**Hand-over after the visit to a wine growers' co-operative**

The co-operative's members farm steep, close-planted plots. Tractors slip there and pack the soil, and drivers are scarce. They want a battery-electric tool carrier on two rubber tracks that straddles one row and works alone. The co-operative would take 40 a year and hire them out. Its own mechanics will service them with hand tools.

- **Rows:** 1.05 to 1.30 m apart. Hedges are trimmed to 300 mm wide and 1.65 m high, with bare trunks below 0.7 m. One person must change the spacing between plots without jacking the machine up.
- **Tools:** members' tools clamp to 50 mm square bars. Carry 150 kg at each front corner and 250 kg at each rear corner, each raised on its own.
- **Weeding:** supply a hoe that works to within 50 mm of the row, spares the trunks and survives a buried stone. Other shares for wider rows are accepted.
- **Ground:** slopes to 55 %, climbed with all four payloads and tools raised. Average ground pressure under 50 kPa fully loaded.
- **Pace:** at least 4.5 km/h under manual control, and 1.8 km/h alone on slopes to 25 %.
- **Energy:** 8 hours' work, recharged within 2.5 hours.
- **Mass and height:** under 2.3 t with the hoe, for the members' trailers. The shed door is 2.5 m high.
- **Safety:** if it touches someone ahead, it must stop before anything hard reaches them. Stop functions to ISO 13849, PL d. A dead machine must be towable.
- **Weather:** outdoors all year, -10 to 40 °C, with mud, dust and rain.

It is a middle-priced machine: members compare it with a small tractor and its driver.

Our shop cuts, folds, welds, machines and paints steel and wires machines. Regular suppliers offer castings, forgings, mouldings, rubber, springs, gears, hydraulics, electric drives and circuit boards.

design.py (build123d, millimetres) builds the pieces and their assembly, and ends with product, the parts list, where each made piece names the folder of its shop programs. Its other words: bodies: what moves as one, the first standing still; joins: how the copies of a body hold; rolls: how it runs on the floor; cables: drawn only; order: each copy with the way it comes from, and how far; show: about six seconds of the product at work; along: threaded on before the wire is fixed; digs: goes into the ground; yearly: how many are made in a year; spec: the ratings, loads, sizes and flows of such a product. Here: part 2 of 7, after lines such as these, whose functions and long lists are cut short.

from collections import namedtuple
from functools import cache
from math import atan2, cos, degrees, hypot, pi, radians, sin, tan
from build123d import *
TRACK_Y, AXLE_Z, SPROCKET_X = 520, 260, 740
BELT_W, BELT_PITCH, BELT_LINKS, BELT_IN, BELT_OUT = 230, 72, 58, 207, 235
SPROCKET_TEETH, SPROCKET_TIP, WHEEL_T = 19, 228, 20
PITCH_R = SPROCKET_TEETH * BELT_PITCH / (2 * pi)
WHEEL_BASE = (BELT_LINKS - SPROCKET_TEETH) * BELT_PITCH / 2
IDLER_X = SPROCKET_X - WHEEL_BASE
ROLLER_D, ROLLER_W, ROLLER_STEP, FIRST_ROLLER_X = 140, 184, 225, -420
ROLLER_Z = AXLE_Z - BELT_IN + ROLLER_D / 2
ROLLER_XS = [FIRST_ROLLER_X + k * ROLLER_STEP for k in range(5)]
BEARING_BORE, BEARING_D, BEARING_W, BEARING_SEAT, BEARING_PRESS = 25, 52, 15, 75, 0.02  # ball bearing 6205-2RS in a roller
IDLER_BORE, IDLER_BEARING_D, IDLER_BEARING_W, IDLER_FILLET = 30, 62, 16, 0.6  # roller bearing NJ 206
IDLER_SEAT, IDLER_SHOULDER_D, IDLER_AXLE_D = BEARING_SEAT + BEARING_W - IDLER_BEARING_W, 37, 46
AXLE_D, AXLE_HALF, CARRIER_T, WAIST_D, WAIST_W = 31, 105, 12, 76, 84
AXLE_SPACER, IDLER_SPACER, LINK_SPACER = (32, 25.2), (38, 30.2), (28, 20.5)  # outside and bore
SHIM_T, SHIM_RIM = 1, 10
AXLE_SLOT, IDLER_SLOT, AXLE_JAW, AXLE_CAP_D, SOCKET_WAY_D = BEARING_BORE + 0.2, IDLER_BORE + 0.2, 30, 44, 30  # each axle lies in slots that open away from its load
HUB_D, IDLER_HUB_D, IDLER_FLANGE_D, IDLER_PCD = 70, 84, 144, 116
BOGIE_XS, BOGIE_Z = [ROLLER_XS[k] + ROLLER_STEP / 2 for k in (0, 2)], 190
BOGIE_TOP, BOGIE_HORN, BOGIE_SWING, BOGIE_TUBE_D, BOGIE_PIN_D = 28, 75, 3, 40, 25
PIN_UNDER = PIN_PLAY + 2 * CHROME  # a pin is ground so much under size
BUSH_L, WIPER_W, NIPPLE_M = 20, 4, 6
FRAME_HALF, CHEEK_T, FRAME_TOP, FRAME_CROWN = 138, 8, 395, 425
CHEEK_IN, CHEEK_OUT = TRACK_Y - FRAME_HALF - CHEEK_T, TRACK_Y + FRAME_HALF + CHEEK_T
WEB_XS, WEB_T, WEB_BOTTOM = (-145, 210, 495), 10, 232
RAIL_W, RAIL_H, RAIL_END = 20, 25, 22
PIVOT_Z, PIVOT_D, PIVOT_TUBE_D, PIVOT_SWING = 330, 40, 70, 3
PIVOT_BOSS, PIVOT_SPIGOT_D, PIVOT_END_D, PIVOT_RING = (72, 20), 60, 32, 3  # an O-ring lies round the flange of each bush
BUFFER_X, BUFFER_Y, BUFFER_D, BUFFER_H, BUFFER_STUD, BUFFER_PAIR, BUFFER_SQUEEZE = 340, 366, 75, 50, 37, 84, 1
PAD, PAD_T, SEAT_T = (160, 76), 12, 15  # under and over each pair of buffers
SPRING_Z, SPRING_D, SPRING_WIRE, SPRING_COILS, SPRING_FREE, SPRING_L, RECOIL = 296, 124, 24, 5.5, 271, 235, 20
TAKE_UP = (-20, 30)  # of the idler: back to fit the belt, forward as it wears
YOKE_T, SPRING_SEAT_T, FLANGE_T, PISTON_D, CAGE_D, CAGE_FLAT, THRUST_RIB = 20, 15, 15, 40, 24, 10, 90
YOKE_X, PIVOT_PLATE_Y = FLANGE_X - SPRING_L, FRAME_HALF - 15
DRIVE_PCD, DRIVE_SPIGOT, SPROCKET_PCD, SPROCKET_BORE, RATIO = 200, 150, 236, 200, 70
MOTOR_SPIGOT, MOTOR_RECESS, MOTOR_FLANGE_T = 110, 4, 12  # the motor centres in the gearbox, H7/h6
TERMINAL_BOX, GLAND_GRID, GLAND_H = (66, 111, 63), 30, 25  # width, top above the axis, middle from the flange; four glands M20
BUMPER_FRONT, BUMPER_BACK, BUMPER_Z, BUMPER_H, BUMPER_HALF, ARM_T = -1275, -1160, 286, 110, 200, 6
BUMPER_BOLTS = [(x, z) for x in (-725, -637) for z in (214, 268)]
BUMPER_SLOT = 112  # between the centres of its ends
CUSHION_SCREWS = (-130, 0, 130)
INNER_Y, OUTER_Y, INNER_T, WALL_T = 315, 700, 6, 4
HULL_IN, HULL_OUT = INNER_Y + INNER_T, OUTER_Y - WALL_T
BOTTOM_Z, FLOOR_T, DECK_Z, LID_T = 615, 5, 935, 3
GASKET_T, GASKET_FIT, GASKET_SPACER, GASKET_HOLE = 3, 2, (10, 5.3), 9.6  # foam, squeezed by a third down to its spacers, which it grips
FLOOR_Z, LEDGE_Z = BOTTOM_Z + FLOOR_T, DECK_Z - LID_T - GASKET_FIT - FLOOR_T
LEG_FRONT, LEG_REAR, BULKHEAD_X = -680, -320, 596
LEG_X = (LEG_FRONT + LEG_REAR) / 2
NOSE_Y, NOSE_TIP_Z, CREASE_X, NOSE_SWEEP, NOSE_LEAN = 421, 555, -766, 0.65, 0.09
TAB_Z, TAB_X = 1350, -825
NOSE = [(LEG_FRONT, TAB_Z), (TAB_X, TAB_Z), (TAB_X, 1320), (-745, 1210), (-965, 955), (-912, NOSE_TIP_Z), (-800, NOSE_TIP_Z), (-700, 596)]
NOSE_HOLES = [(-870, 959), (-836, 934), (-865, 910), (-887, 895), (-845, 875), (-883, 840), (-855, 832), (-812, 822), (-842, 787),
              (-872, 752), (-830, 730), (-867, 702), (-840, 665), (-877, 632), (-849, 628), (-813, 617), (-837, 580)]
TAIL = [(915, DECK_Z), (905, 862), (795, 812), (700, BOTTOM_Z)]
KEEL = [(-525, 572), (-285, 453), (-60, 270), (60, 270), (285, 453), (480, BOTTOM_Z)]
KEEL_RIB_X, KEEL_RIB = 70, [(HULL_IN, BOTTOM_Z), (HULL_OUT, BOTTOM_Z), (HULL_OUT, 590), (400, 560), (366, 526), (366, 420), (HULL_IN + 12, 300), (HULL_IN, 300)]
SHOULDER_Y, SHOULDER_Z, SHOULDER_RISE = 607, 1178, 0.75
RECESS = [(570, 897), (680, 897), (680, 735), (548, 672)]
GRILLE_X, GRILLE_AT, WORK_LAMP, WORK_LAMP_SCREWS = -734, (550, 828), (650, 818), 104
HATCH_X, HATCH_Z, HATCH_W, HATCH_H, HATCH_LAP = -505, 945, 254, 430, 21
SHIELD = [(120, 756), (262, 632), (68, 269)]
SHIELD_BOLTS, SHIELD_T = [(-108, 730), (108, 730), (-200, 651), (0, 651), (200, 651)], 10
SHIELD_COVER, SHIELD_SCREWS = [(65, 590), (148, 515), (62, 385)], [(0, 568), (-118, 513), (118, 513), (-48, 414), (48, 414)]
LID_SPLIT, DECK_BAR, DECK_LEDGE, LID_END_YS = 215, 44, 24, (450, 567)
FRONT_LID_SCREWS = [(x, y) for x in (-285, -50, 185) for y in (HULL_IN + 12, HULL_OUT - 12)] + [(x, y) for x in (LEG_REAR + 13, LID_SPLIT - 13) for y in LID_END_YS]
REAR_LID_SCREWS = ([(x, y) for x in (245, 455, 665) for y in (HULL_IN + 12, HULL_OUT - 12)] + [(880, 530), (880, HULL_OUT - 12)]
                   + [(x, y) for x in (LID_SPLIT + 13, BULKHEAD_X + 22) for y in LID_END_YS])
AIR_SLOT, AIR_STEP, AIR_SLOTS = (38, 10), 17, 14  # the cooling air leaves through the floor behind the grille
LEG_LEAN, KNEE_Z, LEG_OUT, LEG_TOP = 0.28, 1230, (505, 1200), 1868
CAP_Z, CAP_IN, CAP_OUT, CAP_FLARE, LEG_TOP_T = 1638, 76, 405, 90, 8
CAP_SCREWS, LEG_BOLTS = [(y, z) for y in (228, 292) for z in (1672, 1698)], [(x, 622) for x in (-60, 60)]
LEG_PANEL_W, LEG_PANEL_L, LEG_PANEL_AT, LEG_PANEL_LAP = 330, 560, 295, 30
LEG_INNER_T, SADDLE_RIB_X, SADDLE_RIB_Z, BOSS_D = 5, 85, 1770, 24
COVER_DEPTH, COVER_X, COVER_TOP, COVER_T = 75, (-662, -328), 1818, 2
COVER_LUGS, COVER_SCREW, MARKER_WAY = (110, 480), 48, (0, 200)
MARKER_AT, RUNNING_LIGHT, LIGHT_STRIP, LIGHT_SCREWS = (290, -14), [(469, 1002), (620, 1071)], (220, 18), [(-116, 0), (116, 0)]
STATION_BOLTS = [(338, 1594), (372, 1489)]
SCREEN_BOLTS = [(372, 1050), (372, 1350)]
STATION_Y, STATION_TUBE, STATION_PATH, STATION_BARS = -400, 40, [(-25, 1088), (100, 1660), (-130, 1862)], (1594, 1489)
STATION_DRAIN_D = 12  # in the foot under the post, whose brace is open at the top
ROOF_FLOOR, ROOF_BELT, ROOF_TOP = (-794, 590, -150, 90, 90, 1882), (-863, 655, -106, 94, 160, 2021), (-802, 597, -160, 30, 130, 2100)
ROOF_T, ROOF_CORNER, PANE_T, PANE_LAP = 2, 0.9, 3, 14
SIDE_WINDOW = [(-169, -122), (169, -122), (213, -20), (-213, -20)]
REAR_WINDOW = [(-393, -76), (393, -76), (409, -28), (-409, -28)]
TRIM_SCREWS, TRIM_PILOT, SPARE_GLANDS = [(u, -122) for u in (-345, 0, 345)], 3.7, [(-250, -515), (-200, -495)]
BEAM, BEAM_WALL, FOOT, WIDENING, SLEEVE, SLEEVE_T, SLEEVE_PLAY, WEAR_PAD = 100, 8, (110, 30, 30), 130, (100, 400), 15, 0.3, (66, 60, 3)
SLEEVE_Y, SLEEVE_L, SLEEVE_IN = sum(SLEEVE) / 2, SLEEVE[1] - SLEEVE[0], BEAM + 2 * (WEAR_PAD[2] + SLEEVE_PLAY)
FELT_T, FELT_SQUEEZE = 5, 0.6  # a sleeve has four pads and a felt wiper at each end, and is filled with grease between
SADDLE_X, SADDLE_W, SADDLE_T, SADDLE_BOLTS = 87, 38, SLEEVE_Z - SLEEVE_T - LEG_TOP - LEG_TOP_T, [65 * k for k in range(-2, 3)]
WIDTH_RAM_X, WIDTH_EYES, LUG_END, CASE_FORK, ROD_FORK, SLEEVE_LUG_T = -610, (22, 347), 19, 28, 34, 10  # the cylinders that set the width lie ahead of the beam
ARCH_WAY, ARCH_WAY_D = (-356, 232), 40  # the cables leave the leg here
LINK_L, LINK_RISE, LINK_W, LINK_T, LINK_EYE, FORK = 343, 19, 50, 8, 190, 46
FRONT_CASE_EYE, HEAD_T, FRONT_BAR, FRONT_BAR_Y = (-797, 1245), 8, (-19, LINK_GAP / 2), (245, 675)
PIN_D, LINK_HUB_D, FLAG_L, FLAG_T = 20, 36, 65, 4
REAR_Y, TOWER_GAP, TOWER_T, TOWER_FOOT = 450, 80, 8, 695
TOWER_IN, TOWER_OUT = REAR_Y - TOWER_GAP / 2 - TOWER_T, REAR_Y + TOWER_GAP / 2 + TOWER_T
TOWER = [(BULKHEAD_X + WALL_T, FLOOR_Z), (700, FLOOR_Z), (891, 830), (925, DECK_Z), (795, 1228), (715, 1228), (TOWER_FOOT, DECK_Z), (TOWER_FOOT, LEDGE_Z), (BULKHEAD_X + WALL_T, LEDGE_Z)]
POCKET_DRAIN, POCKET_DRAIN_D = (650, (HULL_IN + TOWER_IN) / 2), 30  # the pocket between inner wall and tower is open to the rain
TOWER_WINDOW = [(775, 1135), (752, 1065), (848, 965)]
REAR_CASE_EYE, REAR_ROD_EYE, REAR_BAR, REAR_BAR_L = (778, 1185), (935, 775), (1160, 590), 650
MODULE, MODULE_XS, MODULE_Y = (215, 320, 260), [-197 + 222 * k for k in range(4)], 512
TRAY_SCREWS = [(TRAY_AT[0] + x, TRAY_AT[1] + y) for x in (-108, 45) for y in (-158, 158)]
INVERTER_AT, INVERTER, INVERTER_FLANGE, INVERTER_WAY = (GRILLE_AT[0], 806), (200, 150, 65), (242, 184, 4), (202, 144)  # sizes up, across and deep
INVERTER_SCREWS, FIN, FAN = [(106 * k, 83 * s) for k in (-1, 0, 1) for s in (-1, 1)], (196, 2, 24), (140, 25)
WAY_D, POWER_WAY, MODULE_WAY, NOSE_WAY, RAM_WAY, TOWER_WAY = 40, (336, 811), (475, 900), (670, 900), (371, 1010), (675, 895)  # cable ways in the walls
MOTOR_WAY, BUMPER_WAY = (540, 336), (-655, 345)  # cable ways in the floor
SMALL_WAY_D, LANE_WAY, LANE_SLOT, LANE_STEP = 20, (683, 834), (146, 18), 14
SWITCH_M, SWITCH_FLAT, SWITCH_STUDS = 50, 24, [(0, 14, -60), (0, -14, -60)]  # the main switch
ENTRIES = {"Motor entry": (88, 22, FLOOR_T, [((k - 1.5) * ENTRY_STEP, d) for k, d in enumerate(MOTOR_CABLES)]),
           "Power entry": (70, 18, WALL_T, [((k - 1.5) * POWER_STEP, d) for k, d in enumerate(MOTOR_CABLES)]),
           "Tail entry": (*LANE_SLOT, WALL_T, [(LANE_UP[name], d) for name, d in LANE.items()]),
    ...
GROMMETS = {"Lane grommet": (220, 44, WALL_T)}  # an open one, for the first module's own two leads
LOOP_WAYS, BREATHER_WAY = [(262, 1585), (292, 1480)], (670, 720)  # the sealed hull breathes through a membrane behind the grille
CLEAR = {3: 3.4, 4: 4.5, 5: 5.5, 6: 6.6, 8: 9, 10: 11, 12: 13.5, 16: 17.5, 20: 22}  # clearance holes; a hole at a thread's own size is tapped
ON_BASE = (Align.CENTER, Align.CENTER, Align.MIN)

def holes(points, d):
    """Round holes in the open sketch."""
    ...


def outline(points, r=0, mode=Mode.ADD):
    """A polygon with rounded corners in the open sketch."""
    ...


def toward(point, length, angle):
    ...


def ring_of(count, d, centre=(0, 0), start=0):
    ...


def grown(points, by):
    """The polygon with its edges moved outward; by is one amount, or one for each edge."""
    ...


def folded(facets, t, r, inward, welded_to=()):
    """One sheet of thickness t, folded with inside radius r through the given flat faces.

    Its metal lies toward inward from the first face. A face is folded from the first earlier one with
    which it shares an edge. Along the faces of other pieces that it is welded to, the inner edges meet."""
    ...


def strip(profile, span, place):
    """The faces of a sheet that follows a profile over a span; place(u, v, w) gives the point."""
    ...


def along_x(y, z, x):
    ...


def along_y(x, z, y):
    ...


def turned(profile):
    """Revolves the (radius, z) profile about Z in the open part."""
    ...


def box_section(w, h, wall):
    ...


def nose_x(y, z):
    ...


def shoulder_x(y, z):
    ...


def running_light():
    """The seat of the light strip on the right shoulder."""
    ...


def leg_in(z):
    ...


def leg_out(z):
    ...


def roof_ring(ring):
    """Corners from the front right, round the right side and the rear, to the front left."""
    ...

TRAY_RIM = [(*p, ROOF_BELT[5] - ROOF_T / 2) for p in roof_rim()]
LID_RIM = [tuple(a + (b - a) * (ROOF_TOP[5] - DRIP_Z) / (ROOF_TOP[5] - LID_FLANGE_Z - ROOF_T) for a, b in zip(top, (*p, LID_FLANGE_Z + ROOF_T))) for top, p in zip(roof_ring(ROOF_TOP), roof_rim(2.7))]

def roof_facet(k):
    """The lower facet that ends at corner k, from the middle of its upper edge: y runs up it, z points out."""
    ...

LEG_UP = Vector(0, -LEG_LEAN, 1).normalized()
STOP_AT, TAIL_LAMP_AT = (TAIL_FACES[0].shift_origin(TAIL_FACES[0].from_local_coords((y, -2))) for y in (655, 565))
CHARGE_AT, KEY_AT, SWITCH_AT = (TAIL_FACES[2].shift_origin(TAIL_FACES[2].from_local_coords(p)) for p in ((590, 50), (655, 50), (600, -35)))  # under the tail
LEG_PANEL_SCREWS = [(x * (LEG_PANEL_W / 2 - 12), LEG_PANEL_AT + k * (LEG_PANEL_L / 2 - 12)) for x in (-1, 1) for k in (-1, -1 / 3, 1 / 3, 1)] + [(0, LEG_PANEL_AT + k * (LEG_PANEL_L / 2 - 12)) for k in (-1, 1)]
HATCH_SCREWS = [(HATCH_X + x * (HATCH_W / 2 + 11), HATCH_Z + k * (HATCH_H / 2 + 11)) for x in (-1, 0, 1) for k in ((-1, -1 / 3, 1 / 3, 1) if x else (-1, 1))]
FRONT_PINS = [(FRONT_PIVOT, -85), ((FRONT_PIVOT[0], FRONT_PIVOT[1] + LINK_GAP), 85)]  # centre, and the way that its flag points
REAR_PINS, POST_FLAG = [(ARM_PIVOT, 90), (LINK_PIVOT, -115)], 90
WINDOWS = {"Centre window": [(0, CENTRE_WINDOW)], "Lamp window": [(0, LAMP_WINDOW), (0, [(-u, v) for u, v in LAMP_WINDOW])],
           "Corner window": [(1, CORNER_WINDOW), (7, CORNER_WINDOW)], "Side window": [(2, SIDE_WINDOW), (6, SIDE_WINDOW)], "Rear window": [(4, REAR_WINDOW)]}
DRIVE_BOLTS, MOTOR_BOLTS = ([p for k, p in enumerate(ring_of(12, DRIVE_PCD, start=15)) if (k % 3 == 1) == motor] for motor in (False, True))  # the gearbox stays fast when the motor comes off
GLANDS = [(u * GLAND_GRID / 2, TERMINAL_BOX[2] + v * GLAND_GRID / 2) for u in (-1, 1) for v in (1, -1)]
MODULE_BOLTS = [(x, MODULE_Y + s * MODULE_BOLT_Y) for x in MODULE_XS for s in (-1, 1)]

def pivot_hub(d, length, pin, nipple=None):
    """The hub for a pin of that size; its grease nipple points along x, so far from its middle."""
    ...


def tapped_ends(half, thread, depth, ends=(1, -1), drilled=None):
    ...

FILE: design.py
def make_idler():
    with BuildPart() as idler:
        with BuildSketch():
            Circle(BELT_IN)
            holes([(0, 0)], IDLER_HUB_D + 0.4)
            holes(ring_of(6, IDLER_PCD), CLEAR[10])
            holes(ring_of(6, 250, start=30), 80)
        extrude(amount=WHEEL_T / 2, both=True)
    return idler.part


def make_wheel_axle():
    seat, end = BEARING_BORE / 2, AXLE_HALF + CARRIER_T - 1
    half = [(AXLE_D / 2, BEARING_SEAT), (seat, BEARING_SEAT), (seat, end - 1), (seat - 1, end), (0, end)]
    with BuildPart() as axle:
        turned(half + [(r, -z) for r, z in half[::-1]])
        tapped_ends(end, 12, 24)
    return axle.part


def make_idler_axle():  # its thick middle keeps the rollers of the bearings square
    seat, shoulder, end = IDLER_BORE / 2, IDLER_SHOULDER_D / 2, AXLE_HALF + CARRIER_T - 1
    half = [(IDLER_AXLE_D / 2, IDLER_SEAT - 20), (shoulder, IDLER_SEAT - 6), (shoulder, IDLER_SEAT), (seat, IDLER_SEAT), (seat, end - 1), (seat - 1, end), (0, end)]
    with BuildPart() as axle:
        turned(half + [(r, -z) for r, z in half[::-1]])
        fillet([e for e in axle.edges().filter_by(GeomType.CIRCLE) if abs(e.radius - seat) < 0.01 and abs(e.arc_center.Z) < IDLER_SEAT + 1], IDLER_FILLET)
        tapped_ends(end, 12, 24)
    return axle.part


def sleeve(d, bore, length):
    Cylinder(d / 2, length, align=ON_BASE)
    chamfer(edges().filter_by(GeomType.CIRCLE), 0.5)
    Hole(bore / 2)


SPACER_L = AXLE_HALF - SHIM_T - BEARING_SEAT - BEARING_W


def make_axle_spacer():
    with BuildPart() as spacer:
        sleeve(*AXLE_SPACER, SPACER_L)
    return spacer.part


def make_idler_spacer():
    with BuildPart() as spacer:
        sleeve(*IDLER_SPACER, SPACER_L)
    return spacer.part


def axle_slot(centre, way, width=AXLE_SLOT):
    """A slot in the open sketch, from an axle's centre out to the edge."""
    with Locations(toward(centre, AXLE_JAW, way)):
        SlotCenterToCenter(2 * AXLE_JAW, width, rotation=way, mode=Mode.SUBTRACT)


def make_axle_shim(slot=AXLE_SLOT):
    with BuildPart() as shim:
        with BuildSketch() as blank:
            Circle(slot / 2 + SHIM_RIM)
            axle_slot((0, 0), 0, slot)
            fillet(blank.vertices().group_by(Axis.X)[-1], 2)
        extrude(amount=SHIM_T)
    return shim.part


def make_idler_shim():
    return make_axle_shim(IDLER_SLOT)


def make_axle_hanger():  # carries the rearmost roller
    x, web = ROLLER_XS[4], WEB_XS[2] + WEB_T / 2
    with BuildPart() as hanger:
        with BuildSketch(Plane.XZ):
            outline([(web - 120, WEB_BOTTOM), (web, WEB_BOTTOM), (web, ROLLER_Z + 60), *[(x + s * AXLE_JAW, ROLLER_Z + s * t * 16) for s in (1, -1) for t in (1, -1)]])
            axle_slot((x, ROLLER_Z), -90)
        extrude(amount=CARRIER_T / 2, both=True)
    return hanger.part


def make_bogie_plate():
    x, z = ROLLER_STEP / 2, ROLLER_Z - BOGIE_Z
    half = [(BOGIE_HORN, BOGIE_TOP), (x + AXLE_JAW, z + 16), (x + AXLE_JAW, z - 16), (x - AXLE_JAW, z - 16), (35, -38)]
    with BuildPart() as plate:
        with BuildSketch(Plane.XZ):
            outline(half + [(-u, v) for u, v in half[::-1]])
            holes([(0, 0)], BOGIE_TUBE_D + 0.4)
            for s in (-1, 1):
                axle_slot((s * x, z), -90)
        extrude(amount=CARRIER_T / 2, both=True)
    return plate.part


BOGIE_TUBE_L = 2 * FRAME_HALF - 1


def make_bogie_tube():
    with BuildPart() as tube:
        pivot_hub(BOGIE_TUBE_D, BOGIE_TUBE_L, BOGIE_PIN_D)
    return tube.part


def stepped_pin(length):
    """A pin of the bogie's size, from the face of its flag along -z; the flag is welded on its step."""
    r, step = (BOGIE_PIN_D - PIN_UNDER) / 2, PIN_D / 2
    turned([(0, 0), (step - 1, 0), (step, -1), (step, -FLAG_T), (r, -FLAG_T), (r, 1 - length), (r - 1, -length), (0, -length)])


BOGIE_PIN_L = CHEEK_OUT - CHEEK_IN + FLAG_T
GREASE_WAY, GREASE_WAY_D, NIPPLE_DEPTH = FLAG_T + CHEEK_T + WIPER_W + BUSH_L + 5, 3, 10  # from the nipple in the pin's end, out behind the first bush


def make_bogie_pin():
    with BuildPart() as pin:
        stepped_pin(BOGIE_PIN_L)
        tapped_ends(BOGIE_PIN_L, 12, 24, ends=(-1,))
        tapped_ends(0, NIPPLE_M, NIPPLE_DEPTH, ends=(1,), drilled=GREASE_WAY + GREASE_WAY_D)
        with Locations((0, 0, -GREASE_WAY)):
            Cylinder(GREASE_WAY_D / 2, BOGIE_PIN_D, rotation=(0, 90, 0), mode=Mode.SUBTRACT)
    return pin.part


def make_yoke_side():
    low, high, end = SPRING_Z - SPRING_D / 2, SPRING_Z + SPRING_D / 2, -335
    with BuildPart() as side:
        with BuildSketch(Plane.XZ):
            outline([(IDLER_X - AXLE_JAW, AXLE_Z - AXLE_JAW), (IDLER_X + 60, AXLE_Z - AXLE_JAW), (YOKE_X - YOKE_T, low), (end, low), (end, high), (IDLER_X + 90, high), (IDLER_X - AXLE_JAW, AXLE_Z + AXLE_JAW)])
            axle_slot((IDLER_X, AXLE_Z), 180, IDLER_SLOT)
        extrude(amount=CARRIER_T / 2, both=True)
    return side.part


def make_yoke_shoe():
    with BuildPart() as shoe:
        Box(230, RAIL_W, 70)
    return shoe.part


def make_yoke_plate():
    with BuildPart() as plate:
        with BuildSketch(Plane.YZ):
            Rectangle(2 * AXLE_HALF, SPRING_D)
            holes([(0, 0)], 54)  # the cage's nut lies in it, and the seat is welded through it
        extrude(amount=YOKE_T / 2, both=True)
    return plate.part


def make_spring_seat():
    with BuildPart() as seat:
        with BuildSketch():
            Circle(SPRING_D / 2 - SPRING_WIRE - 1)
            holes([(0, 0)], CAGE_D + 0.5)
            with Locations((CAGE_FLAT + 0.25, 0)):
                Rectangle(CAGE_D / 2, CAGE_D, align=(Align.MIN, Align.CENTER))  # keeps the cylinder's valve facing its cover
        extrude(amount=SPRING_SEAT_T)
    return seat.part


def make_grease_cylinder():
    """As bought; z runs forward from the spring's side of its flange, and the valve points along x."""
    stop, tip, bore, stroke = SPRING_L - SPRING_SEAT_T - RECOIL, SPRING_L + CAGE_D / 2 + 2, PISTON_D / 2 + 0.05, TAKE_UP[1] - TAKE_UP[0]
    with BuildPart() as cylinder:
        turned([(bore - 2, -FLANGE_T), (SPRING_D / 2, -FLANGE_T), (SPRING_D / 2, 0), (36, 0), (36, 25), (30, 31), (30, 110), (22, 118), (22, stop), (CAGE_D / 2, stop), (CAGE_D / 2, tip), (0, tip),
                (0, stroke + 40), (bore, stroke + 40), (bore, 0), (bore - 2, 0)])
        with Locations((CAGE_FLAT, 0, stop)):
            Box(CAGE_D, CAGE_D, tip - stop, align=(Align.MIN, Align.CENTER, Align.MIN), mode=Mode.SUBTRACT)
        with BuildSketch(Plane((SPRING_D / 2 - 1, 0, -FLANGE_T / 2), x_dir=(0, 1, 0), z_dir=(1, 0, 0))):
            RegularPolygon(7, 6, major_radius=False)  # relief valve
        extrude(amount=16)
        with Locations((SPRING_D / 2 + 20, 0, -FLANGE_T / 2)):
            Cylinder(3.25, 12, rotation=(0, 90, 0))  # nipple
    return cylinder.part


def make_grease_piston():
    """Its spigot lies in the frame's web, from which z runs forward."""
    r, head = PISTON_D / 2, FLANGE_T + TAKE_UP[1] - TAKE_UP[0]
    with BuildPart() as piston:
        turned([(0, -8), (9.5, -8), (10.8, -6), (10.8, 0), (r - 2, 0), (r - 2, head), (r, head), (r, head + 40), (0, head + 40)])
    return piston.part


def make_recoil_spring():
    with BuildPart() as spring:
        Cylinder(SPRING_D / 2, SPRING_L, align=ON_BASE)
        Hole(SPRING_D / 2 - SPRING_WIRE)
    return spring.part


def make_sprocket():
    root = BELT_IN - 0.2
    with BuildPart() as sprocket:
        with BuildSketch():
            Circle(root)
            with PolarLocations(0, SPROCKET_TEETH, start_angle=90):
                Polygon((root - 5, -16), (SPROCKET_TIP, -7), (SPROCKET_TIP, 7), (root - 5, 16), align=None)
            holes([(0, 0)], SPROCKET_BORE + 0.4)
            holes(ring_of(8, SPROCKET_PCD), CLEAR[12])
            holes(ring_of(8, 320, start=22.5), 44)  # mud holes
        extrude(amount=WHEEL_T / 2, both=True)
    return sprocket.part


def on_belt(run):
    """The place on the pitch line, so far from the top of the sprocket: x runs along the belt, z points out."""
    run, arc = run % (BELT_LINKS * BELT_PITCH), pi * PITCH_R
    x, turn = SPROCKET_X, 0
    for step in (-1, 1):
        turn += min(max(run, 0), arc) / PITCH_R
        x += step * min(max(run - arc, 0), WHEEL_BASE)
        run -= arc + WHEEL_BASE
    return Pos(x, 0, AXLE_Z) * Rot(0, degrees(turn), 0) * Pos(0, 0, PITCH_R)


def make_track_belt():
    middle = ((SPROCKET_X + IDLER_X) / 2, AXLE_Z)
    links = [k * BELT_PITCH for k in range(BELT_LINKS)]
    with BuildPart() as tread:
        with BuildSketch(Plane.XY.offset(BELT_OUT - PITCH_R - 5)):
            Polygon((-48, 14), (-10, 14), (19, 66), (19, BELT_W / 2 + 2), (-19, BELT_W / 2 + 2), (-19, 70), align=None)
        extrude(amount=AXLE_Z - BELT_OUT + 10, taper=12)
    with BuildPart() as guide:
        with BuildSketch(Plane.XZ):
            with Locations((0, BELT_IN - PITCH_R - 10)):
                Trapezoid(30, 28, 75, rotation=180)
        extrude(amount=11, both=True)
    with BuildPart() as belt:
        with BuildSketch(Plane.XZ):
            with Locations(middle):
                SlotCenterToCenter(WHEEL_BASE, 2 * BELT_OUT)
                SlotCenterToCenter(WHEEL_BASE, 2 * BELT_IN, mode=Mode.SUBTRACT)
        extrude(amount=BELT_W / 2, both=True)
        with Locations(*[on_belt(s) for s in links]):
            Box(36, WHEEL_T + 5, 26, mode=Mode.SUBTRACT)  # pockets between the steel cores
        other = mirror(tread.part, Plane.XZ, mode=Mode.PRIVATE)
        add([on_belt(s) * tread.part for s in links] + [on_belt(s + BELT_PITCH / 2) * other for s in links]
            + [on_belt(s + BELT_PITCH / 2) * Pos(0, y, 0) * guide.part for s in links for y in (-27, 27)])
        with BuildSketch(Plane.XZ):
            with Locations(middle):
                SlotCenterToCenter(WHEEL_BASE, 2 * AXLE_Z)
        extrude(amount=BELT_W / 2 - 0.5, both=True, mode=Mode.INTERSECT)
    return belt.part


# ======== Track drive, as bought

HUB_FLANGE = FRAME_HALF - WHEEL_T / 2
HUB_BEARINGS = (62, 122)


def make_gearbox_spindle():
    floor = MOTOR_RECESS - CHEEK_T
    with BuildPart() as spindle:
        turned([(18, floor), (MOTOR_SPIGOT / 2, floor), (MOTOR_SPIGOT / 2, 0.5 - CHEEK_T), (MOTOR_SPIGOT / 2 + 0.5, -CHEEK_T), (DRIVE_SPIGOT / 2 - 1, -CHEEK_T), (DRIVE_SPIGOT / 2, 1 - CHEEK_T),
                (DRIVE_SPIGOT / 2, 0), (115, 0), (115, 26), (85, 26), (85, 50), (48, 50), (48, HUB_BEARINGS[0]), (40, HUB_BEARINGS[0]), (40, 160), (18, 160)])
        with Locations(*DRIVE_BOLTS, *MOTOR_BOLTS):
            Hole(12 / 2)
    return spindle.part


def make_gearbox_hub():
    r, face = SPROCKET_BORE / 2, 255
    with BuildPart() as hub:
        turned([(70, 51), (r, 51), (r, HUB_FLANGE - 20), (135, HUB_FLANGE - 20), (135, HUB_FLANGE), (r, HUB_FLANGE), (r, face - 4), (r - 4, face), (45, face), (42, face + 6), (0, face + 6),
                (0, 222), (17.5, 222), (17.5, 163), (70, 163)])
        with PolarLocations(SPROCKET_PCD / 2, 8):
            Hole(12 / 2)
        with BuildSketch(Plane.XY.offset(face)):
            with PolarLocations(78, 10):
                RegularPolygon(8, 6, major_radius=False)  # bolts of the end cover
        extrude(amount=7)
        with BuildSketch(Plane.XY.offset(face + 6)):
            RegularPolygon(12, 6, major_radius=False)  # screwed in, it frees the hub from motor and brake, for towing
        extrude(amount=8)
    return hub.part


def make_gearbox_sun():
    end = MOTOR_RECESS - CHEEK_T + 0.2
    with BuildPart() as sun:
        turned([(10, end + 1), (11, end), (17, end), (17, 221.8), (0, 221.8), (0, 40), (10, 40)])
        with Locations((10, 0, 16)):
            Box(6, 6, 48, mode=Mode.SUBTRACT)  # keyway, DIN 6885 6 x 6
    return sun.part


def make_hub_bearing_cone():  # taper roller bearing 30216
    with BuildPart() as cone:
        turned([(40, 0), (64, 0), (58, 28), (40, 28)])
    return cone.part


def make_hub_bearing_cup():
    with BuildPart() as cup:
        turned([(63.7, 2), (70, 2), (70, 24), (59, 24)])
    return cup.part


def make_face_seal():
    with BuildPart() as seal:
        turned([(48, 50), (69.9, 50), (69.9, 60), (48, 60)])
    return seal.part


def make_motor_case():
    """z runs from the flange toward the tunnel."""
    spigot, nose, (width, top, middle) = MOTOR_SPIGOT / 2 - 0.01, 0.5 - MOTOR_RECESS, TERMINAL_BOX
    with BuildPart() as case:
        turned([(10.05, nose), (spigot - 0.5, nose), (spigot, nose + 0.5), (spigot, 0), (115, 0), (115, MOTOR_FLANGE_T), (85, MOTOR_FLANGE_T), (85, 115), (74, 115), (74, 180), (68, 186),
                (0, 186), (0, 183), (70, 183), (70, 115), (10.05, 115), (10.05, 102), (51, 102), (51, 14), (10.05, 14)])
        with Locations(*MOTOR_BOLTS):
            Hole(CLEAR[12] / 2)
        with Locations(*DRIVE_BOLTS):
            Hole(22 / 2)  # round the heads of the gearbox's bolts
        with Locations((0, 0, 20)):
            with PolarLocations(87, 8, start_angle=22.5):
                Box(12, 5, 92, align=ON_BASE)  # cooling ribs
        with Locations((0, top - 17, middle)):
            Box(width, 34, width)  # terminal box
        with BuildSketch(Plane.XZ.offset(-top)):
            with Locations(*GLANDS):
                RegularPolygon(12, 6, major_radius=False)
        extrude(amount=-GLAND_H)
    return case.part


def make_motor_rotor():
    with BuildPart() as rotor:
        turned([(0, -46), (9, -46), (10, -45), (10, 14.2), (14, 14.2), (14, 22), (50, 22), (50, 94), (14, 94), (14, 101.8), (10, 101.8), (10, 116), (48, 116), (48, 124), (10, 124), (10, 168), (25, 168), (25, 176), (0, 176)])
        with Locations((10, 0, -26)):
            Box(5.6, 5.96, 32)  # key
    return rotor.part


def make_motor_brake():
    with BuildPart() as brake:
        turned([(52, 115), (64, 115), (64, 163), (18, 163), (18, 124.2), (52, 124.2)])
    return brake.part


def make_motor_encoder():
    with BuildPart() as encoder:
        with Locations((0, 36, 163)):
            Box(30, 20, 14, align=ON_BASE)
    return encoder.part


# ======== Bumper

def make_bumper_arm():
    near, far = FRAME_HALF + CHEEK_T + ARM_T, BUMPER_HALF
    top, low = BUMPER_Z + BUMPER_H / 2 + 3, BUMPER_Z - BUMPER_H / 2 - 3
    root, knee = [(-835, near, 186), (-835, near, 296)], [(-900, far, 183), (-900, far, 284)]
    with BuildPart() as arm:
        add(folded([[(-605, near, 186), *root, (-605, near, 296)], root + knee[::-1],
                    knee + [(x, far, z) for x, z in ((-1003, 284), (-1070, top), (BUMPER_BACK, top), (BUMPER_BACK, low), (-1095, low), (-1005, 180))]], ARM_T, 8, (0, -1, 0)))
        with BuildSketch(Plane.XZ):
            with Locations(*[((a[0] + b[0]) / 2, a[1]) for a, b in zip(BUMPER_BOLTS, BUMPER_BOLTS[2:])]):
                SlotCenterToCenter(BUMPER_SLOT, CLEAR[8])
        extrude(amount=-BUMPER_HALF, mode=Mode.SUBTRACT)
    return arm.part


def make_left_bumper_arm():
    return mirror(make_bumper_arm(), Plane.XZ)


def make_bumper_beam():
    h = BUMPER_H / 2
    with BuildPart() as beam:
        add(folded(strip([(80, -h), (0, -h), (0, h), (80, h)], (ARM_T - BUMPER_HALF, BUMPER_HALF - ARM_T), along_y), WALL_T, WALL_T, (0, 0, 1)))
        with BuildSketch(Plane.YZ):
            with Locations(*[(y, 0) for y in CUSHION_SCREWS]):
                Circle(CLEAR[8] / 2)
            with GridLocations(330, 0, 2, 1):
                Circle(6)  # for the lead of the contact strip
        extrude(amount=WALL_T, mode=Mode.SUBTRACT)
    return beam.part


def make_bumper_cushion():
    depth = BUMPER_BACK - BUMPER_FRONT
    with BuildPart() as cushion:
        with Locations((-depth / 2, 0, 0)):
            Box(depth, 2 * BUMPER_HALF, BUMPER_H - 4)
        fillet(cushion.edges().group_by(Axis.X)[0], 14)
        with Locations(*[Plane((0, y, 0), z_dir=(1, 0, 0)) for y in CUSHION_SCREWS]):
            Hole(8 / 2, 16)
    return cushion.part


# ======== Hull

def pin_holes(pins):
    """Holes for pins, and tapped holes for their flags."""
    holes([centre for centre, _ in pins], PIN_D + 0.3)
    holes([toward(centre, FLAG_L, way) for centre, way in pins], 6)


def make_inner_wall():
    with BuildPart() as wall:
        with BuildSketch(Plane.XZ):
            outline([*NOSE, *KEEL, TAIL[-1], (815, DECK_Z), (LEG_REAR, DECK_Z), (LEG_REAR, KNEE_Z), (LEG_FRONT, KNEE_Z)])
            with Locations((HATCH_X, HATCH_Z)):
                RectangleRounded(HATCH_W, HATCH_H, 10, mode=Mode.SUBTRACT)
            holes(HATCH_SCREWS, 5)
            holes(NOSE_HOLES, 10.5)
            holes([(0, PIVOT_Z)], PIVOT_SPIGOT_D + 0.4)
            pin_holes(FRONT_PINS + REAR_PINS)
        extrude(amount=INNER_T / 2, both=True)
    return wall.part


def make_nose_cheek():
    with BuildPart() as cheek:
        with BuildSketch(Plane.XZ):
            outline([*NOSE[:4], (-946, 950), *NOSE[5:], (LEG_FRONT, 596)])
            holes([centre for centre, _ in FRONT_PINS], PIN_D + 0.3)
        extrude(amount=INNER_T / 2, both=True)
    return cheek.part


def make_hanger_tab():
    with BuildPart() as tab:
        with BuildSketch():
            with Locations(((TAB_X + LEG_FRONT) / 2, 0)):
                Rectangle(LEG_FRONT - TAB_X, NOSE_Y - HULL_IN)
            holes([(FRONT_CASE_EYE[0], 0)], CLEAR[12])
        extrude(amount=-CHEEK_T)
    return tab.part


def make_hull_floor():
    cheek, end, back = NOSE_Y + INNER_T, TAIL[-1][0] - 2.7, BULKHEAD_X + WALL_T
    arm = [(end, TOWER_IN + TOWER_T), (back, TOWER_IN + TOWER_T), (back, TOWER_OUT - TOWER_T), (end, TOWER_OUT - TOWER_T)]
    with BuildPart() as floor:
        with BuildSketch():
            outline([(LEG_FRONT, HULL_IN), (end, HULL_IN), *arm, (end, HULL_OUT), (nose_x(HULL_OUT, BOTTOM_Z) + 7, HULL_OUT), (nose_x(cheek, BOTTOM_Z) + 5.5, cheek), (LEG_FRONT, cheek)])
            holes(MODULE_BOLTS, CLEAR[8])
            holes(TRAY_SCREWS, CLEAR[5])
            holes([BUMPER_WAY], SMALL_WAY_D)
            holes([POCKET_DRAIN], POCKET_DRAIN_D)
            with Locations(((GRILLE_X + LEG_FRONT) / 2, GRILLE_AT[0])):
                with GridLocations(0, AIR_STEP, 1, AIR_SLOTS):
                    SlotOverall(*AIR_SLOT, mode=Mode.SUBTRACT)
            with Locations(MOTOR_WAY):
                SlotOverall(*ENTRIES["Motor entry"][:2], mode=Mode.SUBTRACT)
        extrude(amount=FLOOR_T / 2, both=True)
    return floor.part

def make_keel_rib():  # takes the track's side load from the keel into the hull
    with BuildPart() as rib:
        with BuildSketch(Plane.YZ):
            outline(KEEL_RIB)
        extrude(amount=WEB_T / 2, both=True)
    return rib.part


def make_buffer_seat():
    half = [(PAD[0] / 2, HULL_IN), (PAD[0] / 2, BUFFER_Y + PAD[1] / 2), (25, HULL_OUT)]
    with BuildPart() as seat:
        with BuildSketch():
            outline(half + [(-x, y) for x, y in half[::-1]])
        extrude(amount=SEAT_T / 2, both=True)
    return seat.part


def make_side_wall():
    y = NOSE_Y + INNER_T + 2.2
    crease = [(nose_x(OUTER_Y, z), OUTER_Y, z) for z in (BOTTOM_Z, DECK_Z)]
    with BuildPart() as wall:
        add(folded([crease + [(x, OUTER_Y, z) for x, z in TAIL], crease + [(nose_x(y, z), y, z) for z in (DECK_Z, NOSE_TIP_Z)]], WALL_T, WALL_T, (0, -1, 0)))
        extrude(Face(Wire.make_polygon([(nose_x(y, z), y, z) for y, z in RECESS])), 2 * WALL_T, both=True, mode=Mode.SUBTRACT)
        with BuildSketch(Plane.XZ):
            with Locations(*SHIELD_BOLTS):
                Circle(CLEAR[10] / 2)
        extrude(amount=-OUTER_Y, mode=Mode.SUBTRACT)
    return wall.part


def make_left_side_wall():
    return mirror(make_side_wall(), Plane.XZ)


def make_shield_backing():
    with BuildPart() as backing:
        with BuildSketch(Plane.XZ):
            outline([(-230, FLOOR_Z + 6), (230, FLOOR_Z + 6), (230, 670), (130, 760), (-130, 760), (-230, 670)], 8)
            holes(SHIELD_BOLTS, 10)
        extrude(amount=SHIELD_T / 2, both=True)
    return backing.part


def make_shield():
    with BuildPart() as shield:
        with BuildSketch(Plane.XZ):
            outline(SHIELD + [(-x, z) for x, z in SHIELD[::-1]], 20)
            holes(SHIELD_BOLTS, CLEAR[10])
            holes(SHIELD_SCREWS, 4)
            holes([(0, PIVOT_Z)], PIVOT_D + 0.3)
        extrude(amount=SHIELD_T / 2, both=True)
    return shield.part


def make_shield_cover():
    with BuildPart() as cover:
        with BuildSketch(Plane.XZ):
            outline(SHIELD_COVER + [(-x, z) for x, z in SHIELD_COVER[::-1]], 10)
            holes(SHIELD_SCREWS, CLEAR[4])
        extrude(amount=COVER_T / 2, both=True)
    return cover.part


def leg_edge():
    """The outline that both cross walls of the leg share, from the outer flare over the top to the floor."""
    return [(leg_out(1700), 1700), (CAP_OUT - 2, 1820), (CAP_OUT - 2, LEG_TOP), (CAP_IN, LEG_TOP), (leg_in(CAP_Z), CAP_Z), (INNER_Y, KNEE_Z), (HULL_IN, KNEE_Z), (HULL_IN, FLOOR_Z), (HULL_OUT, FLOOR_Z)]


UNDER_SHOULDER = [(HULL_OUT, DECK_Z + 3.7), (SHOULDER_Y - 2.8, SHOULDER_Z - 2.8), (leg_out(1202), 1202)]


def make_leg_front():
    """It shuts the electronics off from the open nose; its corner is cropped where the shoulder's front facet leans over it."""
    def under_facet(a, b):
        along = (LEG_FRONT - 5 - shoulder_x(*a)) / (shoulder_x(*b) - shoulder_x(*a))
        return tuple(p + along * (q - p) for p, q in zip(a, b))

    foot, corner, crown = UNDER_SHOULDER
    with BuildPart() as wall:
        with BuildSketch(Plane.YZ):
            outline(leg_edge() + [foot, under_facet(foot, corner), under_facet(corner, crown), crown])
            holes([NOSE_WAY, RAM_WAY], WAY_D)
            holes([BREATHER_WAY], SMALL_WAY_D)
            with Locations(INVERTER_AT):
                RectangleRounded(*INVERTER_WAY[::-1], 2, mode=Mode.SUBTRACT)
            holes([(INVERTER_AT[0] + y, INVERTER_AT[1] + z) for z, y in INVERTER_SCREWS], 4)
            holes(STATION_BOLTS, CLEAR[8])
        extrude(amount=WALL_T / 2, both=True)
    return wall.part


def make_leg_rear(bolts=SCREEN_BOLTS, ways=LOOP_WAYS):
    with BuildPart() as wall:
        with BuildSketch(Plane.YZ.offset(LEG_REAR)):
            outline(leg_edge() + UNDER_SHOULDER)
            with Locations(POWER_WAY):
                SlotOverall(*ENTRIES["Power entry"][:2], rotation=90, mode=Mode.SUBTRACT)
            with Locations(MODULE_WAY):
                SlotOverall(*GROMMETS["Lane grommet"][:2], mode=Mode.SUBTRACT)
            with Locations(LANE_WAY):
                SlotOverall(*LANE_SLOT, rotation=90, mode=Mode.SUBTRACT)
            if ways:
                holes(ways, WAY_D)
            holes(bolts, CLEAR[8])
        extrude(amount=-WALL_T)
    return wall.part


def make_left_leg_rear():
    return mirror(make_leg_rear(STATION_BOLTS, []), Plane.XZ)


def make_weld_boss():  # gives an M8 bolt its thread behind a thin wall or under the floor
    with BuildPart() as boss:
        with BuildSketch():
            Circle(BOSS_D / 2)
            holes([(0, 0)], 8)
        extrude(amount=CHEEK_T)
    return boss.part


def make_bulkhead():
    with BuildPart() as wall:
        with BuildSketch(Plane.YZ):
            outline([(HULL_IN, FLOOR_Z), (HULL_OUT, FLOOR_Z), (HULL_OUT, LEDGE_Z), (HULL_IN, LEDGE_Z)])
            with Locations(LANE_WAY):
                SlotOverall(*LANE_SLOT, rotation=90, mode=Mode.SUBTRACT)
        extrude(amount=WALL_T / 2, both=True)
    return wall.part


def deck_end(inset):
    """The rear end of the deck, cut back beside the tower."""
    end = TAIL[0][0] - 1
    return [(TOWER_FOOT - inset, HULL_IN + inset), (TOWER_FOOT - inset, TOWER_OUT + inset), (end, TOWER_OUT + inset), (end, HULL_OUT - inset)]


def deck_ledge(inset, screw_d):
    """The ledge under the lids, with a bar under their joint: two openings for the modules, one for the tail."""
    a, b = MODULE_Y - MODULE[1] / 2 - 4, MODULE_Y + MODULE[1] / 2 + 2
    outline([(LEG_REAR + inset, HULL_IN + inset), *deck_end(inset), (LEG_REAR + inset, HULL_OUT - inset)])
    for front, rear in ((LEG_REAR + DECK_LEDGE, LID_SPLIT - DECK_BAR / 2), (LID_SPLIT + DECK_BAR / 2, BULKHEAD_X - 6)):
        outline([(front, a), (rear, a), (rear, b), (front, b)], 5, Mode.SUBTRACT)
    with Locations((740, 595)):
        RectangleRounded(200, 130, 15, mode=Mode.SUBTRACT)
    holes(FRONT_LID_SCREWS + REAR_LID_SCREWS, screw_d)


def make_deck_frame():
    with BuildPart() as frame:
        with BuildSketch():
            deck_ledge(0, 5)
        extrude(amount=FLOOR_T / 2, both=True)
    return frame.part


def make_deck_gasket():
    with BuildPart() as gasket:
        with BuildSketch():
            deck_ledge(2, GASKET_HOLE)
        extrude(amount=GASKET_T / 2, both=True)
    return gasket.part


def make_front_lid():
    with BuildPart() as lid:
        with BuildSketch():
            outline([(LEG_REAR + 1, HULL_IN + 1), (LID_SPLIT - 1, HULL_IN + 1), (LID_SPLIT - 1, HULL_OUT - 1), (LEG_REAR + 1, HULL_OUT - 1)], 3)
            holes(FRONT_LID_SCREWS, CLEAR[5])
        extrude(amount=LID_T / 2, both=True)
    return lid.part


def make_rear_lid():
    with BuildPart() as lid:
        with BuildSketch():
            outline([(LID_SPLIT, HULL_IN + 1), *deck_end(1), (LID_SPLIT, HULL_OUT - 1)], 1)
            holes(REAR_LID_SCREWS, CLEAR[5])
        extrude(amount=LID_T / 2, both=True)
    return lid.part


def switch_section(play=0):
    """The main switch's threaded neck in the open sketch; its flat keeps it from turning."""
    Circle(SWITCH_M / 2 + play)
    with Locations((0, SWITCH_FLAT + play)):
        Rectangle(SWITCH_M, SWITCH_M, align=(Align.CENTER, Align.MIN), mode=Mode.SUBTRACT)


def make_tail():
    top = (TAIL[0][0] + (TAIL[1][0] - TAIL[0][0]) * (DECK_Z - LEDGE_Z + 0.5) / (DECK_Z - TAIL[1][1]), LEDGE_Z - 0.5)
    with BuildPart() as tail:
        add(folded(strip([top, *TAIL[1:]], (TOWER_OUT, HULL_OUT), along_y), LID_T, WALL_T, (-1, 0, 0)))
        for face, d in ((STOP_AT, 22.3), (KEY_AT, 22.3), (TAIL_LAMP_AT, 12), (CHARGE_AT, 40.5)):
            with Locations(face):
                Hole(d / 2, 2 * LID_T)
        with BuildSketch(SWITCH_AT):
            switch_section(0.25)
        extrude(amount=-LID_T, mode=Mode.SUBTRACT)
    return tail.part


def make_left_tail():
    return mirror(make_tail(), Plane.XZ)


def make_inner_tail():
    with BuildPart() as plate:
        Box(210, TOWER_IN - HULL_IN, LID_T)
    return plate.part


def make_tower_plate():
    with BuildPart() as plate:
        with BuildSketch(Plane.XZ):
            outline(TOWER)
            outline(TOWER_WINDOW, 5, Mode.SUBTRACT)
            holes([centre for centre, _ in REAR_PINS], PIN_D + 0.3)
            holes([REAR_CASE_EYE], PIN_D + 0.3)
            holes([TOWER_WAY], WAY_D)
        extrude(amount=TOWER_T / 2, both=True)
    return plate.part


def make_tower_cap():
    with BuildPart() as cap:
        add(folded(strip([(TOWER[5][0], TOWER[5][1]), TOWER[4], (815, 1183)], (-TOWER_GAP / 2, TOWER_GAP / 2), along_y), WALL_T, WALL_T, (0, 0, -1)))
    return cap.part


def make_grille():
    cheek = NOSE_Y + INNER_T
    with BuildPart() as grille:
        with BuildSketch(Plane.YZ):
            outline([(cheek, FLOOR_Z), (HULL_OUT - 11, FLOOR_Z), (HULL_OUT - 11, LEDGE_Z), (cheek, LEDGE_Z)])
            with Locations(GRILLE_AT):
                with GridLocations(50, 14, 3, 9):
                    SlotOverall(42, 7, mode=Mode.SUBTRACT)
            holes([(WORK_LAMP[0], WORK_LAMP[1] + s * WORK_LAMP_SCREWS / 2) for s in (-1, 1)], 4)
            holes([WORK_LAMP], 10)
        extrude(amount=WALL_T / 2, both=True)
    return grille.part


def sill_plane():
    a, b = (Vector(nose_x(y, z) + 5.15, y, z - 1) for y, z in RECESS[3:1:-1])
    return Plane(a, x_dir=b - a, z_dir=Vector(1, 0, 0.45).cross(b - a))


def make_recess_sill():
    plane = sill_plane()
    with BuildPart() as sill:
        back = [plane.intersect(Axis((GRILLE_X - WALL_T / 2 - 0.6, y, 0), (0, 0, 1))) for y in (RECESS[2][0] + 2, RECESS[3][0] - 60)]
        front = [plane.from_local_coords((u, 0)) for u in (-30, 168)]
        with BuildSketch():
            outline([tuple(plane.to_local_coords(p))[:2] for p in front + back])
        extrude(amount=1, both=True)
    return sill.part


def make_shoulder():
    y, z, crown = NOSE_Y + INNER_T + 2.5, DECK_Z + 2, (leg_out(1205) + 1.7, 1205)
    nose, crease, corner, apex, ridge = [(shoulder_x(*p), *p) for p in ((y, z), (OUTER_Y, z), (SHOULDER_Y, SHOULDER_Z), crown, (y, 1045))]
    rear = [(LEG_REAR, *p[1:]) for p in (crease, corner, apex)]
    with BuildPart() as shoulder:
        add(folded([[crease, rear[0], rear[1], corner], [nose, crease, corner, apex, ridge], [corner, rear[1], rear[2], apex], [ridge, apex, (LEG_FRONT - 4, y, 1200)]], LID_T, LID_T, (0, -1, 0)))
        with Locations(running_light()):
            Hole(6 / 2, 2 * LID_T)
            with Locations(*LIGHT_SCREWS):
                Hole(4 / 2, 2 * LID_T)
    return shoulder.part


def make_left_shoulder():
    return mirror(make_shoulder(), Plane.XZ)


def make_hatch():
    with BuildPart() as hatch:
        with BuildSketch(Plane.XZ):
            with Locations((HATCH_X, HATCH_Z)):
                RectangleRounded(HATCH_W + 2 * HATCH_LAP, HATCH_H + 2 * HATCH_LAP, 6)
            holes(HATCH_SCREWS, CLEAR[5])
        extrude(amount=COVER_T / 2, both=True)
    return hatch.part


def gasket_ring(centre, w, h, lap, screws):
    """Round an opening of w by h, a little inside the edge of its cover."""
    with Locations(centre):
        RectangleRounded(w + 2 * lap - 2, h + 2 * lap - 2, 5)
        RectangleRounded(w, h, lap, mode=Mode.SUBTRACT)
    holes(screws, GASKET_HOLE)


def make_hatch_gasket():
    with BuildPart() as gasket:
        with BuildSketch(Plane.XZ):
            gasket_ring((HATCH_X, HATCH_Z), HATCH_W, HATCH_H, HATCH_LAP, HATCH_SCREWS)
        extrude(amount=GASKET_T / 2, both=True)
    return gasket.part


# ======== Leg

LEG_W = LEG_REAR - LEG_FRONT - 2 * WALL_T
LEG_OPENING = (LEG_PANEL_W - 2 * LEG_PANEL_LAP, LEG_PANEL_L - 2 * LEG_PANEL_LAP, LEG_PANEL_LAP)


def make_leg_inner():
    length = (LEG_TOP - 1.5 - KNEE_Z) / LEG_UP.Z
    with BuildPart() as wall:
        with BuildSketch():
            with Locations((0, length / 2)):
                Rectangle(LEG_W, length)
            with Locations((0, LEG_PANEL_AT)):
                RectangleRounded(*LEG_OPENING, mode=Mode.SUBTRACT)
            holes(LEG_PANEL_SCREWS, 5)
            holes(LEG_BOLTS, 8)
        extrude(amount=-LEG_INNER_T)
    return wall.part


def make_panel_gasket():
    with BuildPart() as gasket:
        with BuildSketch():
            gasket_ring((0, LEG_PANEL_AT), *LEG_OPENING, LEG_PANEL_SCREWS)
        extrude(amount=GASKET_T)
    return gasket.part


def make_saddle_rib():  # carries the arch's twist from the saddle into the leg's walls
    with BuildPart() as rib:
        with BuildSketch(Plane.YZ):
            outline([(leg_in(z) + LEG_INNER_T / LEG_UP.Z, z) for z in (LEG_TOP, SADDLE_RIB_Z)] + [(leg_out(z) - WALL_T / LEG_UP.Z, z) for z in (SADDLE_RIB_Z, LEG_TOP)])
        extrude(amount=LEG_TOP_T / 2, both=True)
    return rib.part


def make_leg_panel():
    with BuildPart() as panel:
        with BuildSketch():
            with Locations((0, LEG_PANEL_AT)):
                RectangleRounded(LEG_PANEL_W, LEG_PANEL_L, 6)
            holes(LEG_PANEL_SCREWS, CLEAR[5])
        extrude(amount=COVER_T)
    return panel.part


def make_leg_outer():
    length = (LEG_TOP - 0.1 - LEG_OUT[1]) / LEG_UP.Z
    with BuildPart() as wall:
        with BuildSketch():
            with Locations((0, length / 2)):
                Rectangle(LEG_W, length)
            holes([MARKER_WAY], SMALL_WAY_D)
        extrude(amount=WALL_T)
    return wall.part


def make_cover_lug():
    with BuildPart() as lug:
        with BuildSketch(Plane.YZ):
            outline([(-20, 0), (20, 0), (12, -COVER_SCREW - 12), (-12, -COVER_SCREW - 12)])
            holes([(0, -COVER_SCREW)], 5)
        extrude(amount=INNER_T / 2, both=True)
    return lug.part


def make_leg_cover():
    """Drawn on the outer face of the leg: y runs up it, -z points out."""
    low, high = (-36, -COVER_DEPTH), ((COVER_TOP - LEG_OUT[1]) / LEG_UP.Z - 22, -COVER_DEPTH)
    xs = [s * (COVER_X[1] - COVER_X[0]) / 2 for s in (-1, 1)]
    web = [(xs[0], *low), (xs[1], *low), (xs[1], *high), (xs[0], *high)]
    flanges = [[(x, *low), (x, *high), (x, high[0] + 20, -0.5), (x, 9, -0.5)] for x in xs]
    with BuildPart() as cover:
        add(folded([web, *flanges], COVER_T, 4, (0, 0, 1)))
        with BuildSketch(Plane.YZ):
            with Locations(*[(s, -COVER_SCREW) for s in COVER_LUGS]):
                Circle(CLEAR[5] / 2)
            with Locations(MARKER_AT):
                Circle(6 / 2)
        extrude(amount=LEG_W, both=True, mode=Mode.SUBTRACT)
    return cover.part


def cap_screws():
    """At the foot of the rear flare, from the middle of the leg."""
    root, rise = LEG_REAR - LEG_X + 1.9, LEG_TOP - 1 - CAP_Z
    return [Plane((root + CAP_FLARE * (z - CAP_Z) / rise, y, z), x_dir=(0, 1, 0), z_dir=(rise, 0, -CAP_FLARE)).location for y, z in CAP_SCREWS]


def make_cap(way=-1):
    """The flare at the front (-1) or the rear of the right leg, drawn from the middle of the leg."""
    root, top = way * (LEG_REAR - LEG_X + 1.9), LEG_TOP - 1
    low, high = [(root, y, CAP_Z) for y in (leg_in(CAP_Z), 322)], [(root + way * CAP_FLARE, y, top) for y in (CAP_IN + 2, 341)]
    face = [low[0], low[1], high[1], high[0]]
    with BuildPart() as cap:
        add(folded([face, [low[0], high[0], (root, CAP_IN, top)], [low[1], high[1], (root, CAP_OUT, top)]], COVER_T, COVER_T, (-way, 0, 0)))
        if way > 0:
            with Locations(*cap_screws()):
                Hole(TRIM_PILOT / 2, COVER_T)
    return cap.part


def make_left_cap():
    return mirror(make_cap(), Plane.XZ)


def make_rear_cap():
    return make_cap(1)


def make_left_rear_cap():
    return mirror(make_rear_cap(), Plane.XZ)


def make_cap_side():
    with BuildPart() as side:
        Box(LEG_REAR - LEG_FRONT, COVER_T, LEG_TOP - COVER_TOP - 2)
    return side.part


def make_leg_top():
    half = (LEG_REAR - LEG_FRONT) / 2
    with BuildPart() as top:
        with BuildSketch():
            outline([(-half - CAP_FLARE - 2, CAP_IN), (half + CAP_FLARE + 2, CAP_IN), (half + CAP_FLARE + 2, 341), (half, CAP_OUT), (-half, CAP_OUT), (-half - CAP_FLARE - 2, 341)], 3)
            holes([(ARCH_WAY[0] - LEG_X, ARCH_WAY[1])], ARCH_WAY_D)
        extrude(amount=LEG_TOP_T / 2, both=True)
    return top.part


def make_saddle():  # one of two bars on a leg's top
    with BuildPart() as saddle:
        with BuildSketch():
            Rectangle(SADDLE_W, SLEEVE_L)
            holes([(0, y) for y in SADDLE_BOLTS], 12)
        extrude(amount=SADDLE_T)
    return saddle.part


def make_sleeve_base():
    with BuildPart() as base:
        with BuildSketch():
            Rectangle(2 * SADDLE_X + SADDLE_W, SLEEVE_L)
            holes([(s * SADDLE_X, y) for s in (-1, 1) for y in SADDLE_BOLTS], CLEAR[12])
        extrude(amount=-SLEEVE_T)
    return base.part


def make_sleeve_side():
    with BuildPart() as side:
        Box(SLEEVE_T, SLEEVE_L, SLEEVE_IN, align=ON_BASE)
    return side.part


def make_saddle_cap():  # the sleeve's top
    with BuildPart() as cap:
        Box(SLEEVE_IN + SLEEVE_T, SLEEVE_L, SLEEVE_T, align=ON_BASE)
        Hole(NIPPLE_M / 2)
    return cap.part


def make_wear_pad():  # bonded in over a length of the beam's own tube, with shims for the play
    with BuildPart() as pad:
        Box(*WEAR_PAD, align=ON_BASE)
    return pad.part


def make_sleeve_wiper():  # oiled felt
    with BuildPart() as wiper:
        with BuildSketch():
            Rectangle(SLEEVE_IN, SLEEVE_IN)
            RectangleRounded(BEAM - 2 * FELT_SQUEEZE, BEAM - 2 * FELT_SQUEEZE, 2 * BEAM_WALL - FELT_SQUEEZE, mode=Mode.SUBTRACT)
        extrude(amount=FELT_T)
    return wiper.part


def make_sleeve_lug():
    """From the eye of the width cylinder's rod along x."""
    reach = LEG_X - SLEEVE_IN / 2 - SLEEVE_T - WIDTH_RAM_X
    with BuildPart() as lug:
        with BuildSketch():
            Circle(LUG_END)
            Rectangle(reach, 2 * LUG_END, align=(Align.MIN, Align.CENTER))
            holes([(0, 0)], 12.3)
        extrude(amount=SLEEVE_LUG_T / 2, both=True)
    return lug.part


def make_beam_lug():
    """From between the eyes of the two width cylinders along x."""
    reach, end = LEG_X - BEAM / 2 - WIDTH_RAM_X, WIDTH_EYES[0] + LUG_END
    half = [(5 - LUG_END, end), (reach - 24, end), (reach, end + 20)]
    with BuildPart() as lug:
        with BuildSketch():
            outline([(-LUG_END, end - 5), *half, *[(x, -y) for x, y in half[::-1]], (-LUG_END, 5 - end)])
            holes([(0, s * WIDTH_EYES[0]) for s in (-1, 1)], 12.3)
        extrude(amount=LINK_T / 2, both=True)
    return lug.part



def station_tube(length, start, end):
    """Square tube along x from 0, its ends mitred by so many degrees."""
    h = STATION_TUBE
    extrude(Plane.YZ.offset(-h) * box_section(h, h, 2), length + 2 * h)
    a, b = h * tan(radians(start)), h * tan(radians(end))
    extrude(Face(Wire.make_polygon([(-a, 0, -h), (length - b, 0, -h), (length + b, 0, h), (a, 0, h)])), h, both=True, mode=Mode.INTERSECT)


STATION_LEGS = [(hypot(b[0] - a[0], b[1] - a[1]), degrees(atan2(b[1] - a[1], b[0] - a[0]))) for a, b in zip(STATION_PATH, STATION_PATH[1:])]
STATION_LEAN, STATION_MITRE = 90 - STATION_LEGS[0][1], (STATION_LEGS[1][1] - STATION_LEGS[0][1]) / 2
STATION_CUTS = {"post": (STATION_LEGS[0][0], -STATION_LEAN, -STATION_MITRE), "brace": (STATION_LEGS[1][0], STATION_MITRE, 0)}
STATION_CUTS.update({name: (STATION_PATH[0][0] + (z - STATION_PATH[0][1]) * tan(radians(STATION_LEAN)) - STATION_TUBE / 2 / cos(radians(STATION_LEAN)) - LEG_REAR - INNER_T, 0, STATION_LEAN)
                     for name, z in zip(("upper", "lower"), STATION_BARS)})


def make_guard_post():
    with BuildPart() as post:
        station_tube(*STATION_CUTS["post"])
    return post.part


def make_guard_brace():
    with BuildPart() as brace:
        station_tube(*STATION_CUTS["brace"])
    return brace.part


def make_upper_guard_rail():
    with BuildPart() as upper:
        station_tube(*STATION_CUTS["upper"])
    return upper.part


def make_lower_guard_rail():
    with BuildPart() as lower:
        station_tube(*STATION_CUTS["lower"])
    return lower.part


def make_guard_plate():
    with BuildPart() as plate:
        with BuildSketch(Plane.YZ):
            outline([(-430, 1455), (-320, 1455), (-320, 1625), (-430, 1625)], 8)
            holes([(-y, z) for y, z in STATION_BOLTS], CLEAR[8])
        extrude(amount=INNER_T)
    return plate.part


def make_guard_foot():
    top = STATION_PATH[0][1]
    with BuildPart() as foot:
        add(folded(strip([(-555, DECK_Z), (-555, top), (-365, top), (-365, DECK_Z)], (-300, 10), along_x), LID_T, LID_T, (0, 1, 0)))
        with Locations((STATION_PATH[0][0], STATION_Y, top)):
            Hole(STATION_DRAIN_D / 2, LID_T)
    return foot.part


def make_leg_screen():
    y, low, high = 335, DECK_Z + 8, 1632
    fold = [(LEG_REAR, y, low), (LEG_REAR, y, high)]
    with BuildPart() as screen:
        add(folded([fold + [(-215, y, high), (-190, y, 1720), (-50, y, 1720), (-10, y, 1660), (-10, y, low)], fold + [(LEG_REAR, y + 55, high), (LEG_REAR, y + 55, low)]], COVER_T, COVER_T, (0, 1, 0)))
        with BuildSketch(Plane.YZ.offset(LEG_REAR)):
            with Locations(*SCREEN_BOLTS):
                Circle(CLEAR[8] / 2)
        extrude(amount=COVER_T, mode=Mode.SUBTRACT)
    return screen.part


# ======== Roof and cross beam: the shell is sealed at its rim and its panes, and breathes and drains through the brushes in its floor

def pane_screws(window):
    """At the corners, and along the edges of the long panes."""
    corners = grown(window, PANE_LAP / 2)
    between = (-200, 0, 200) if window is REAR_WINDOW else (0,) if window is SIDE_WINDOW else ()
    return corners + [(u, v) for _, v in corners[::2] for u in between]


ROOF_MIDDLE, ROOF_END = (8, 0, 4), (2, 1, 3)  # the faces of a shell's pieces: its flat with front and rear, and a side with its corners


def roof_shell(flat, rim, mine, inward):
    faces = [[flat[k - 1], flat[k], rim[k], rim[k - 1]] for k in range(8)] + [flat]
    add(folded([faces[k] for k in mine], ROOF_T, ROOF_T, (0, 0, inward), [face for k, face in enumerate(faces) if k not in mine]))


def tray_shell(mine):
    roof_shell(roof_ring(ROOF_FLOOR), TRAY_RIM, mine, 1)
    for facet, window in sum(WINDOWS.values(), []):
        if facet in mine:
            with BuildSketch(roof_facet(facet)) as opening:
                outline(window, 3)
                with Locations(*pane_screws(window)):
                    Circle(CLEAR[4] / 2)
            extrude(opening.sketch, -ROOF_T, mode=Mode.SUBTRACT)


def lid_shell(mine):
    roof_shell(roof_ring(ROOF_TOP), LID_RIM, mine, -1)


def make_tray_end():
    with BuildPart() as end:
        tray_shell(ROOF_END)
    return end.part


def make_left_tray_end():
    return mirror(make_tray_end(), Plane.XZ)


def make_lid_end():
    with BuildPart() as end:
        lid_shell(ROOF_END)
    return end.part
